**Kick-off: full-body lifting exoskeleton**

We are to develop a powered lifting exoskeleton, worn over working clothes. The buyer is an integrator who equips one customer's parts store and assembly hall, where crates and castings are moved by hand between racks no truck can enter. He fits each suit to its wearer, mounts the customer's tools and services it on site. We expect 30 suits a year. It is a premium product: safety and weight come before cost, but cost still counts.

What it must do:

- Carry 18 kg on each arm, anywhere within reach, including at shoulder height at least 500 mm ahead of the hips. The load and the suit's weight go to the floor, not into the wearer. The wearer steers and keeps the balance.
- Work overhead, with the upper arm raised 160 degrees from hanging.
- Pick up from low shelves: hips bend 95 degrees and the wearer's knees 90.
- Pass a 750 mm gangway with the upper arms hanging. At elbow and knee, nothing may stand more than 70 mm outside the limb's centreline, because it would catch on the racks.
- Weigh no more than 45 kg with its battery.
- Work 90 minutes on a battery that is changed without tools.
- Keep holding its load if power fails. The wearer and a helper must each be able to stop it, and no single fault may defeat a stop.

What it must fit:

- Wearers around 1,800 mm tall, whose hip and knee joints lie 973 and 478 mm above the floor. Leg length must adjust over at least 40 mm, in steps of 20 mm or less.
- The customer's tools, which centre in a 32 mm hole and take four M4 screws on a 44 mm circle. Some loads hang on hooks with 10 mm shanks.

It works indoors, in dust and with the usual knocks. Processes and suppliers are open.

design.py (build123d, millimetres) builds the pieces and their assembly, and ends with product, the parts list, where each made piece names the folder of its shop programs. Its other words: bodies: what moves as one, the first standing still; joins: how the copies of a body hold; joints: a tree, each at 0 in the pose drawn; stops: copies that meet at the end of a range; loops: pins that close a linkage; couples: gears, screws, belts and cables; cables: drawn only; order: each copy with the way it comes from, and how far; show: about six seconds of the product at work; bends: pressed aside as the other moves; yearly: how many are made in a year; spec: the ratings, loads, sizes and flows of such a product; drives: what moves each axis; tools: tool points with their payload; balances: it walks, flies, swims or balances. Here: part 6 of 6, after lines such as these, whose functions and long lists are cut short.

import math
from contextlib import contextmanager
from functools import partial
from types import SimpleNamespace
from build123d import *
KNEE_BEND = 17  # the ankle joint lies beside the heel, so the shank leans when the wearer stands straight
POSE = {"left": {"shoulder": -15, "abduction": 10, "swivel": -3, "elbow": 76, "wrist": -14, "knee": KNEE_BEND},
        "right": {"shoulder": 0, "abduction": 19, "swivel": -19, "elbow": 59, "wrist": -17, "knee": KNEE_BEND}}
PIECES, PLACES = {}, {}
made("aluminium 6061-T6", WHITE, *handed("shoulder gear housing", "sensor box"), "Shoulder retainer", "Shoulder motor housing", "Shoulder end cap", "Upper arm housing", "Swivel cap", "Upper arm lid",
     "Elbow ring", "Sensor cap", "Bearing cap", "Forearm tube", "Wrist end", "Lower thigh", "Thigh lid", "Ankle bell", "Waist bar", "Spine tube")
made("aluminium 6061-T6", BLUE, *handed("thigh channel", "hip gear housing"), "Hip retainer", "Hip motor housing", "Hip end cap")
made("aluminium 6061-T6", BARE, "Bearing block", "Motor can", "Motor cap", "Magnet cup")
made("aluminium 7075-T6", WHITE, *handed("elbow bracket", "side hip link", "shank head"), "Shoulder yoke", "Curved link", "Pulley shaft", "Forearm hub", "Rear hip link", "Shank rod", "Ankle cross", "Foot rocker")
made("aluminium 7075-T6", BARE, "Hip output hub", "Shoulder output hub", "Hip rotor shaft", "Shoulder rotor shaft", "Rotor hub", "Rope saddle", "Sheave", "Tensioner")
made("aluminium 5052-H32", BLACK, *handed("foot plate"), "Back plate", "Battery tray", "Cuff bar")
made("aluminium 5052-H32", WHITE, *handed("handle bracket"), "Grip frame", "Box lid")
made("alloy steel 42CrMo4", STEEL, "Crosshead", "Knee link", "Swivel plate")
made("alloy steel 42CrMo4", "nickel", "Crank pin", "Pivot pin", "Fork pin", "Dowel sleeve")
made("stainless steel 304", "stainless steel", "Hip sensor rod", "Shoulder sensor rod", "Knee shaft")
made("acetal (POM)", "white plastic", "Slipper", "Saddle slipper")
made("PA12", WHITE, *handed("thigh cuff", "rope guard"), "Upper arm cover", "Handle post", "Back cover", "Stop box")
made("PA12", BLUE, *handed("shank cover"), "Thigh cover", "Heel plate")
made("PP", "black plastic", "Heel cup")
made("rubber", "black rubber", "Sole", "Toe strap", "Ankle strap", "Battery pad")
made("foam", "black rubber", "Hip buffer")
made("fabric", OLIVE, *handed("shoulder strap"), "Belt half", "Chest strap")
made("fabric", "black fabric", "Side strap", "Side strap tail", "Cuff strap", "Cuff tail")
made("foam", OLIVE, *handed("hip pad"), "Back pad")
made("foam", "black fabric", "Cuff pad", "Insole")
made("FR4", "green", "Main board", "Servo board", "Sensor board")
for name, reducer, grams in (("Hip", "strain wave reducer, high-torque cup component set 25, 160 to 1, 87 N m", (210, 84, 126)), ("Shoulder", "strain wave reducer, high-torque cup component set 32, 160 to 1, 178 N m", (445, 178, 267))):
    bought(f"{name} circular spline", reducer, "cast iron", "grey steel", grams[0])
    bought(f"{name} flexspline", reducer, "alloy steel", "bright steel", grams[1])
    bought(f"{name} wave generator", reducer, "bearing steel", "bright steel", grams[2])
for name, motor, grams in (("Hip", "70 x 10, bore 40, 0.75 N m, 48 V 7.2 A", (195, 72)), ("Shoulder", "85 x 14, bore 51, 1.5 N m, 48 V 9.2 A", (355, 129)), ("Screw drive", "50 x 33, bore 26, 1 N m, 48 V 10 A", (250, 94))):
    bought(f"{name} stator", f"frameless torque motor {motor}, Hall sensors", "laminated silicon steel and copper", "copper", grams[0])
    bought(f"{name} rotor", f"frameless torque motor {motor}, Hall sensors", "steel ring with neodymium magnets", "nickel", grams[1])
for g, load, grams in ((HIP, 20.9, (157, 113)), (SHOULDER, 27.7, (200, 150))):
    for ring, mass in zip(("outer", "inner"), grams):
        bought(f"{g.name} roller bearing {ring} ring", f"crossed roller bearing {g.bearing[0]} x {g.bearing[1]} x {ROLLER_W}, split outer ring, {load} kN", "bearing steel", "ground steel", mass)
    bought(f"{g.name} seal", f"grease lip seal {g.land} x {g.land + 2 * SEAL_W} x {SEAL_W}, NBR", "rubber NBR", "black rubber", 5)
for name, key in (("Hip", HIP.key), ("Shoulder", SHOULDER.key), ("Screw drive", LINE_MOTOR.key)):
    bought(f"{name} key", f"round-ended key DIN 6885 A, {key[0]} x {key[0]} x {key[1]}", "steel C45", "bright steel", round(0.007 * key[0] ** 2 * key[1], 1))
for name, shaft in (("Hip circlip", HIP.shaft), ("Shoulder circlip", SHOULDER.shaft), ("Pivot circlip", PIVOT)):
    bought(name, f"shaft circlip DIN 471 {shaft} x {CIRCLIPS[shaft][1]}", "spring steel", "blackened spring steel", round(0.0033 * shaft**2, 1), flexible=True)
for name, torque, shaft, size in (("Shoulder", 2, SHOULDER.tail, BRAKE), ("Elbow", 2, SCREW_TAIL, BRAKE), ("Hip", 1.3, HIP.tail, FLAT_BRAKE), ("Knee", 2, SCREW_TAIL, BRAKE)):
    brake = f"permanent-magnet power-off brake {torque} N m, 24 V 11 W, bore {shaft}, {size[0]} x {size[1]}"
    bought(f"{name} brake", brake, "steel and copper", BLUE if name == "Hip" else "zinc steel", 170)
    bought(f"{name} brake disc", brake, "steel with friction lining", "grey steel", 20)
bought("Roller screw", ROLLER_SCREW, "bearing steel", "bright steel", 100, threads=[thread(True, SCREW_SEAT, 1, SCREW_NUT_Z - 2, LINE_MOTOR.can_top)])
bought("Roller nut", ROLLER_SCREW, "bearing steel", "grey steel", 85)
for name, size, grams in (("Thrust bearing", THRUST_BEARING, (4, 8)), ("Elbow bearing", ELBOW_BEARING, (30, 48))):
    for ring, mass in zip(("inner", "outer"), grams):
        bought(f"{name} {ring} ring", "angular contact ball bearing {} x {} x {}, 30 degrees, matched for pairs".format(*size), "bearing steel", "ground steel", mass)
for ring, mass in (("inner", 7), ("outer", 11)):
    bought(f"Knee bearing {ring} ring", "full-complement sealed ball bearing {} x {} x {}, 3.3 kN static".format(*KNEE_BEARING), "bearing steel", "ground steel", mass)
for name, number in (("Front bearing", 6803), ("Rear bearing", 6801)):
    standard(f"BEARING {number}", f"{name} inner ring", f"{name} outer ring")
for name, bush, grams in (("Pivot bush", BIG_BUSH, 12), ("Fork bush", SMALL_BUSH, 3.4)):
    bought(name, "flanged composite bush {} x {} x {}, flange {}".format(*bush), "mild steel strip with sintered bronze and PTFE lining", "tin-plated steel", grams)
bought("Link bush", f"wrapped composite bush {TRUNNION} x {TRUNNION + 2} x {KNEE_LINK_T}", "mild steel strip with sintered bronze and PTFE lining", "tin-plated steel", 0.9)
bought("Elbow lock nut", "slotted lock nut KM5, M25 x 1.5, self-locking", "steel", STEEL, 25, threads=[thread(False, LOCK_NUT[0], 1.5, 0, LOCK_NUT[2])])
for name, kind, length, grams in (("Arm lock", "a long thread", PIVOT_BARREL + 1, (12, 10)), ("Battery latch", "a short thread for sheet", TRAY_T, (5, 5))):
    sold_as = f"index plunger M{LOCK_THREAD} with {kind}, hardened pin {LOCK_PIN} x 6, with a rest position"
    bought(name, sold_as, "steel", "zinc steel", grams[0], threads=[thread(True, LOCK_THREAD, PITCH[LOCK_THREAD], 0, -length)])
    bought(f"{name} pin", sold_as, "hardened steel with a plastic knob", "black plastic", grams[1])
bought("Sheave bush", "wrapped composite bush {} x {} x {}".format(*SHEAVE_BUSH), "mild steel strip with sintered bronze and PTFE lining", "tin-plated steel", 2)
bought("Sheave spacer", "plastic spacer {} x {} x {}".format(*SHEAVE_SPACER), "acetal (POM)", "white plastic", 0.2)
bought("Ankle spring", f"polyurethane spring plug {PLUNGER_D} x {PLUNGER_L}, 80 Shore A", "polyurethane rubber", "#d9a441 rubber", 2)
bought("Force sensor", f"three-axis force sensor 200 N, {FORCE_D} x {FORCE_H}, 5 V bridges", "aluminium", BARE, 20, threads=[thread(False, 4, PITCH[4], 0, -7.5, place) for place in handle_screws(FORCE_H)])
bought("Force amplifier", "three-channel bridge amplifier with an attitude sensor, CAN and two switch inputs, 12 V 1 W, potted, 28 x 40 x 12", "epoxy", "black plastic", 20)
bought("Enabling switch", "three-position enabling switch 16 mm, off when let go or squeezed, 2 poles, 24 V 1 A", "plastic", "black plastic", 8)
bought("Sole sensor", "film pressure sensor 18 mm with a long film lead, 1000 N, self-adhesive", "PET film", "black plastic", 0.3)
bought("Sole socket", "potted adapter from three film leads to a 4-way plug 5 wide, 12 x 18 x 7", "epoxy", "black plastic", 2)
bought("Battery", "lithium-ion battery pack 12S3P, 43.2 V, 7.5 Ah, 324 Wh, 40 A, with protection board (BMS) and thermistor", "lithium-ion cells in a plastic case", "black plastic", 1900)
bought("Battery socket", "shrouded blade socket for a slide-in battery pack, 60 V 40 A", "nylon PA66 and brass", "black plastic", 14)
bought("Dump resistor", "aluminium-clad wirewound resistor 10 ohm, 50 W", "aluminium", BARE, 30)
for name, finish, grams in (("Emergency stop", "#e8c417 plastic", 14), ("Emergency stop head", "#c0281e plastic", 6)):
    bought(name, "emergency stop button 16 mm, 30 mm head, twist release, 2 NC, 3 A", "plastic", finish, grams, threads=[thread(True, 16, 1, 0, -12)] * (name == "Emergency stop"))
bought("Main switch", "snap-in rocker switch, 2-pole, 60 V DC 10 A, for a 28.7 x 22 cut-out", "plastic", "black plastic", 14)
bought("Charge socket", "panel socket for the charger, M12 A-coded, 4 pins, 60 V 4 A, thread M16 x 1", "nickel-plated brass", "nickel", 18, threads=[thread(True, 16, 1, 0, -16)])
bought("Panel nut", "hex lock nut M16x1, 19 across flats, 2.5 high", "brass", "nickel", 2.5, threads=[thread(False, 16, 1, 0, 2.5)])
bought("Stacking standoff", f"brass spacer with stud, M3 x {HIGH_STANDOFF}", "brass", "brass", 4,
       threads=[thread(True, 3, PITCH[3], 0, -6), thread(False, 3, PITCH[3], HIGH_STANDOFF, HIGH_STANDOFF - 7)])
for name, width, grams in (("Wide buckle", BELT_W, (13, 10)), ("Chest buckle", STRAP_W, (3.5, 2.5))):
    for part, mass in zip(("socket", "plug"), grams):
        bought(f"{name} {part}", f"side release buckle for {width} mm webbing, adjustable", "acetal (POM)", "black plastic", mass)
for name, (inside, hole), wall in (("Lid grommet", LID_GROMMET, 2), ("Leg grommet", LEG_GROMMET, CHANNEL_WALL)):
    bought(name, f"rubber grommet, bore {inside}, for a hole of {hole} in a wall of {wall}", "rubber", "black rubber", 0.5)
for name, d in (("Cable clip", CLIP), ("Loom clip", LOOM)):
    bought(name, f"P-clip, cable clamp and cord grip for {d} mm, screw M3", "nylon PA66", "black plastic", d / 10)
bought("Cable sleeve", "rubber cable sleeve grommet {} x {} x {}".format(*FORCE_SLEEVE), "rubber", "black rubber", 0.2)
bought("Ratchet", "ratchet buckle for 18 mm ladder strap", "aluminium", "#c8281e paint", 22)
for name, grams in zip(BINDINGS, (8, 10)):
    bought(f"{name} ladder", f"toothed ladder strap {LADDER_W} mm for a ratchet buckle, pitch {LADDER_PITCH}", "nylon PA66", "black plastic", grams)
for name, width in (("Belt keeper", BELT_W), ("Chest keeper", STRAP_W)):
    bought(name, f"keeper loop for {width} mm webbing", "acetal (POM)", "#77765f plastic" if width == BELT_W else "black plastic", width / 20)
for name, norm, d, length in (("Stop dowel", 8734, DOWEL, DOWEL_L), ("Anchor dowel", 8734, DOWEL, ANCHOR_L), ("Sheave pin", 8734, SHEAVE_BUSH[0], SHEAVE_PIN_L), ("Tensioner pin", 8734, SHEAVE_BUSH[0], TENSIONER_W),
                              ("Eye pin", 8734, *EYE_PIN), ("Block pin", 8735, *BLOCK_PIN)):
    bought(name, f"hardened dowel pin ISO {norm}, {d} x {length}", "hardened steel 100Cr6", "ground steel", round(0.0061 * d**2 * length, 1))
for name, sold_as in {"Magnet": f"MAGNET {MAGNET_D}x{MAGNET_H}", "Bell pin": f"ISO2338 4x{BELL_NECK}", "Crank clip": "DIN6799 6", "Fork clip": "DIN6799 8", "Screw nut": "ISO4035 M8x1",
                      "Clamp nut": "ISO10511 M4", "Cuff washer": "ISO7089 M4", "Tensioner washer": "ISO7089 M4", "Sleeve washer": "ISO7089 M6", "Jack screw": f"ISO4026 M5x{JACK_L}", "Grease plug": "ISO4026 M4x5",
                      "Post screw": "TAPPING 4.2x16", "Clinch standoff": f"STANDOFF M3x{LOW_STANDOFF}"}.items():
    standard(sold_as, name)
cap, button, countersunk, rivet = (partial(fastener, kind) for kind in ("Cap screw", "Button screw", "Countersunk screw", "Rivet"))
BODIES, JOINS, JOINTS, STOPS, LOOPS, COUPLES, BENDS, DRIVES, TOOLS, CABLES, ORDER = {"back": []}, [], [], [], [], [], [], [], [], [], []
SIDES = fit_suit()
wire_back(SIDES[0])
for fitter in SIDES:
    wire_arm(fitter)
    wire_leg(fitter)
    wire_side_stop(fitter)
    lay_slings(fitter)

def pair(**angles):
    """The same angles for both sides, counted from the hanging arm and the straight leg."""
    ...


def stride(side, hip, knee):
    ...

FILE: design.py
product = {
    "name": "Industrial lifting exoskeleton",
    "yearly": 30,
    "balances": True,  # it is worn, and it is the wearer who keeps the balance
    "pieces": PIECES,
    "bodies": BODIES,
    "joins": JOINS,
    "joints": JOINTS,
    "stops": STOPS,
    "loops": LOOPS,
    "couples": COUPLES,
    "bends": BENDS,
    "drives": DRIVES,
    "tools": TOOLS,
    # Rails. Battery: 43.2 V, 30 A fuse on the main board; the charger comes in through a 4 A fuse and a diode.
    # LOGIC: 43.2 V through the main switch and a 1 A fuse; each of the nine boards makes its 12 V and 3.3 V from it, so nothing loads the precharge.
    # DRIVE: 43.2 V, 30 A, through the precharge or main relay (stop channel A) and four transistors (channel B), on eight XT30 outlets with a 15 A fuse each.
    # Above 54 V a chopper puts the dump resistor on it (290 W), and a suppressor diode clamps it.
    # SAFE: 43.2 V, 4 A, through one transistor of each channel, and a 1 A fuse for each drive. It alone lifts the brakes and enables the gate drivers.
    # Three stop buttons lie in both channels, 3.5 mm cables: one on each flank for the wearer, one behind for a helper. A stop, a blown fuse or a flat battery
    # closes all eight brakes, and the suit goes on carrying its load. Letting go of an enabling switch, or squeezing it, brakes that arm.
    # Each of the eight motors has a servo board (three half bridges, 10 A a phase and 25 A for 2 s) and one 5 mm cable for phases and Hall sensors.
    # Each angle sensor: 3.3 V and SSI from its joint's servo board, 3 mm cable. Each brake: 24 V 0.46 A, pulsed from SAFE by that board, 2.5 mm cable.
    # Grip: force sensor and switch to the amplifier, whose attitude sensor tells which way the hand pushes; 12 V and CAN from the elbow's board, 3.5 mm cable.
    # Sole sensors: film leads under the insole to the sole socket, and a 3.5 mm cable to three inputs of the knee's board.
    # CAN, LOGIC and SAFE run in the supply cables, and the leads of elbow and grip in the arm's white sleeve; the short tails to their own plugs are not drawn
    "cables": CABLES,
    "order": ORDER,
    "show": [{"move": pair(abduction=20, shoulder=30, elbow=25), "seconds": 0.9},
             {"move": pair(shoulder=45, elbow=100, wrist=-10), "seconds": 1.1},
             {"move": stride("left", 45, 75), "seconds": 0.7},
             {"move": {**stride("left", 0, KNEE_BEND), **stride("right", 45, 75)}, "seconds": 0.8},
             {"move": {**stride("right", 0, KNEE_BEND), **pair(shoulder=110, elbow=40)}, "seconds": 1.3},
             {"move": {f"{side} {joint}": 0 for side in POSE for joint in ("shoulder", "elbow", "wrist")}, "seconds": 1.4},
             {"move": {f"{side} abduction": 0 for side in POSE}, "seconds": 0.3}],
    "spec": {"grams": 35000,
             "volts": 43.2},
}
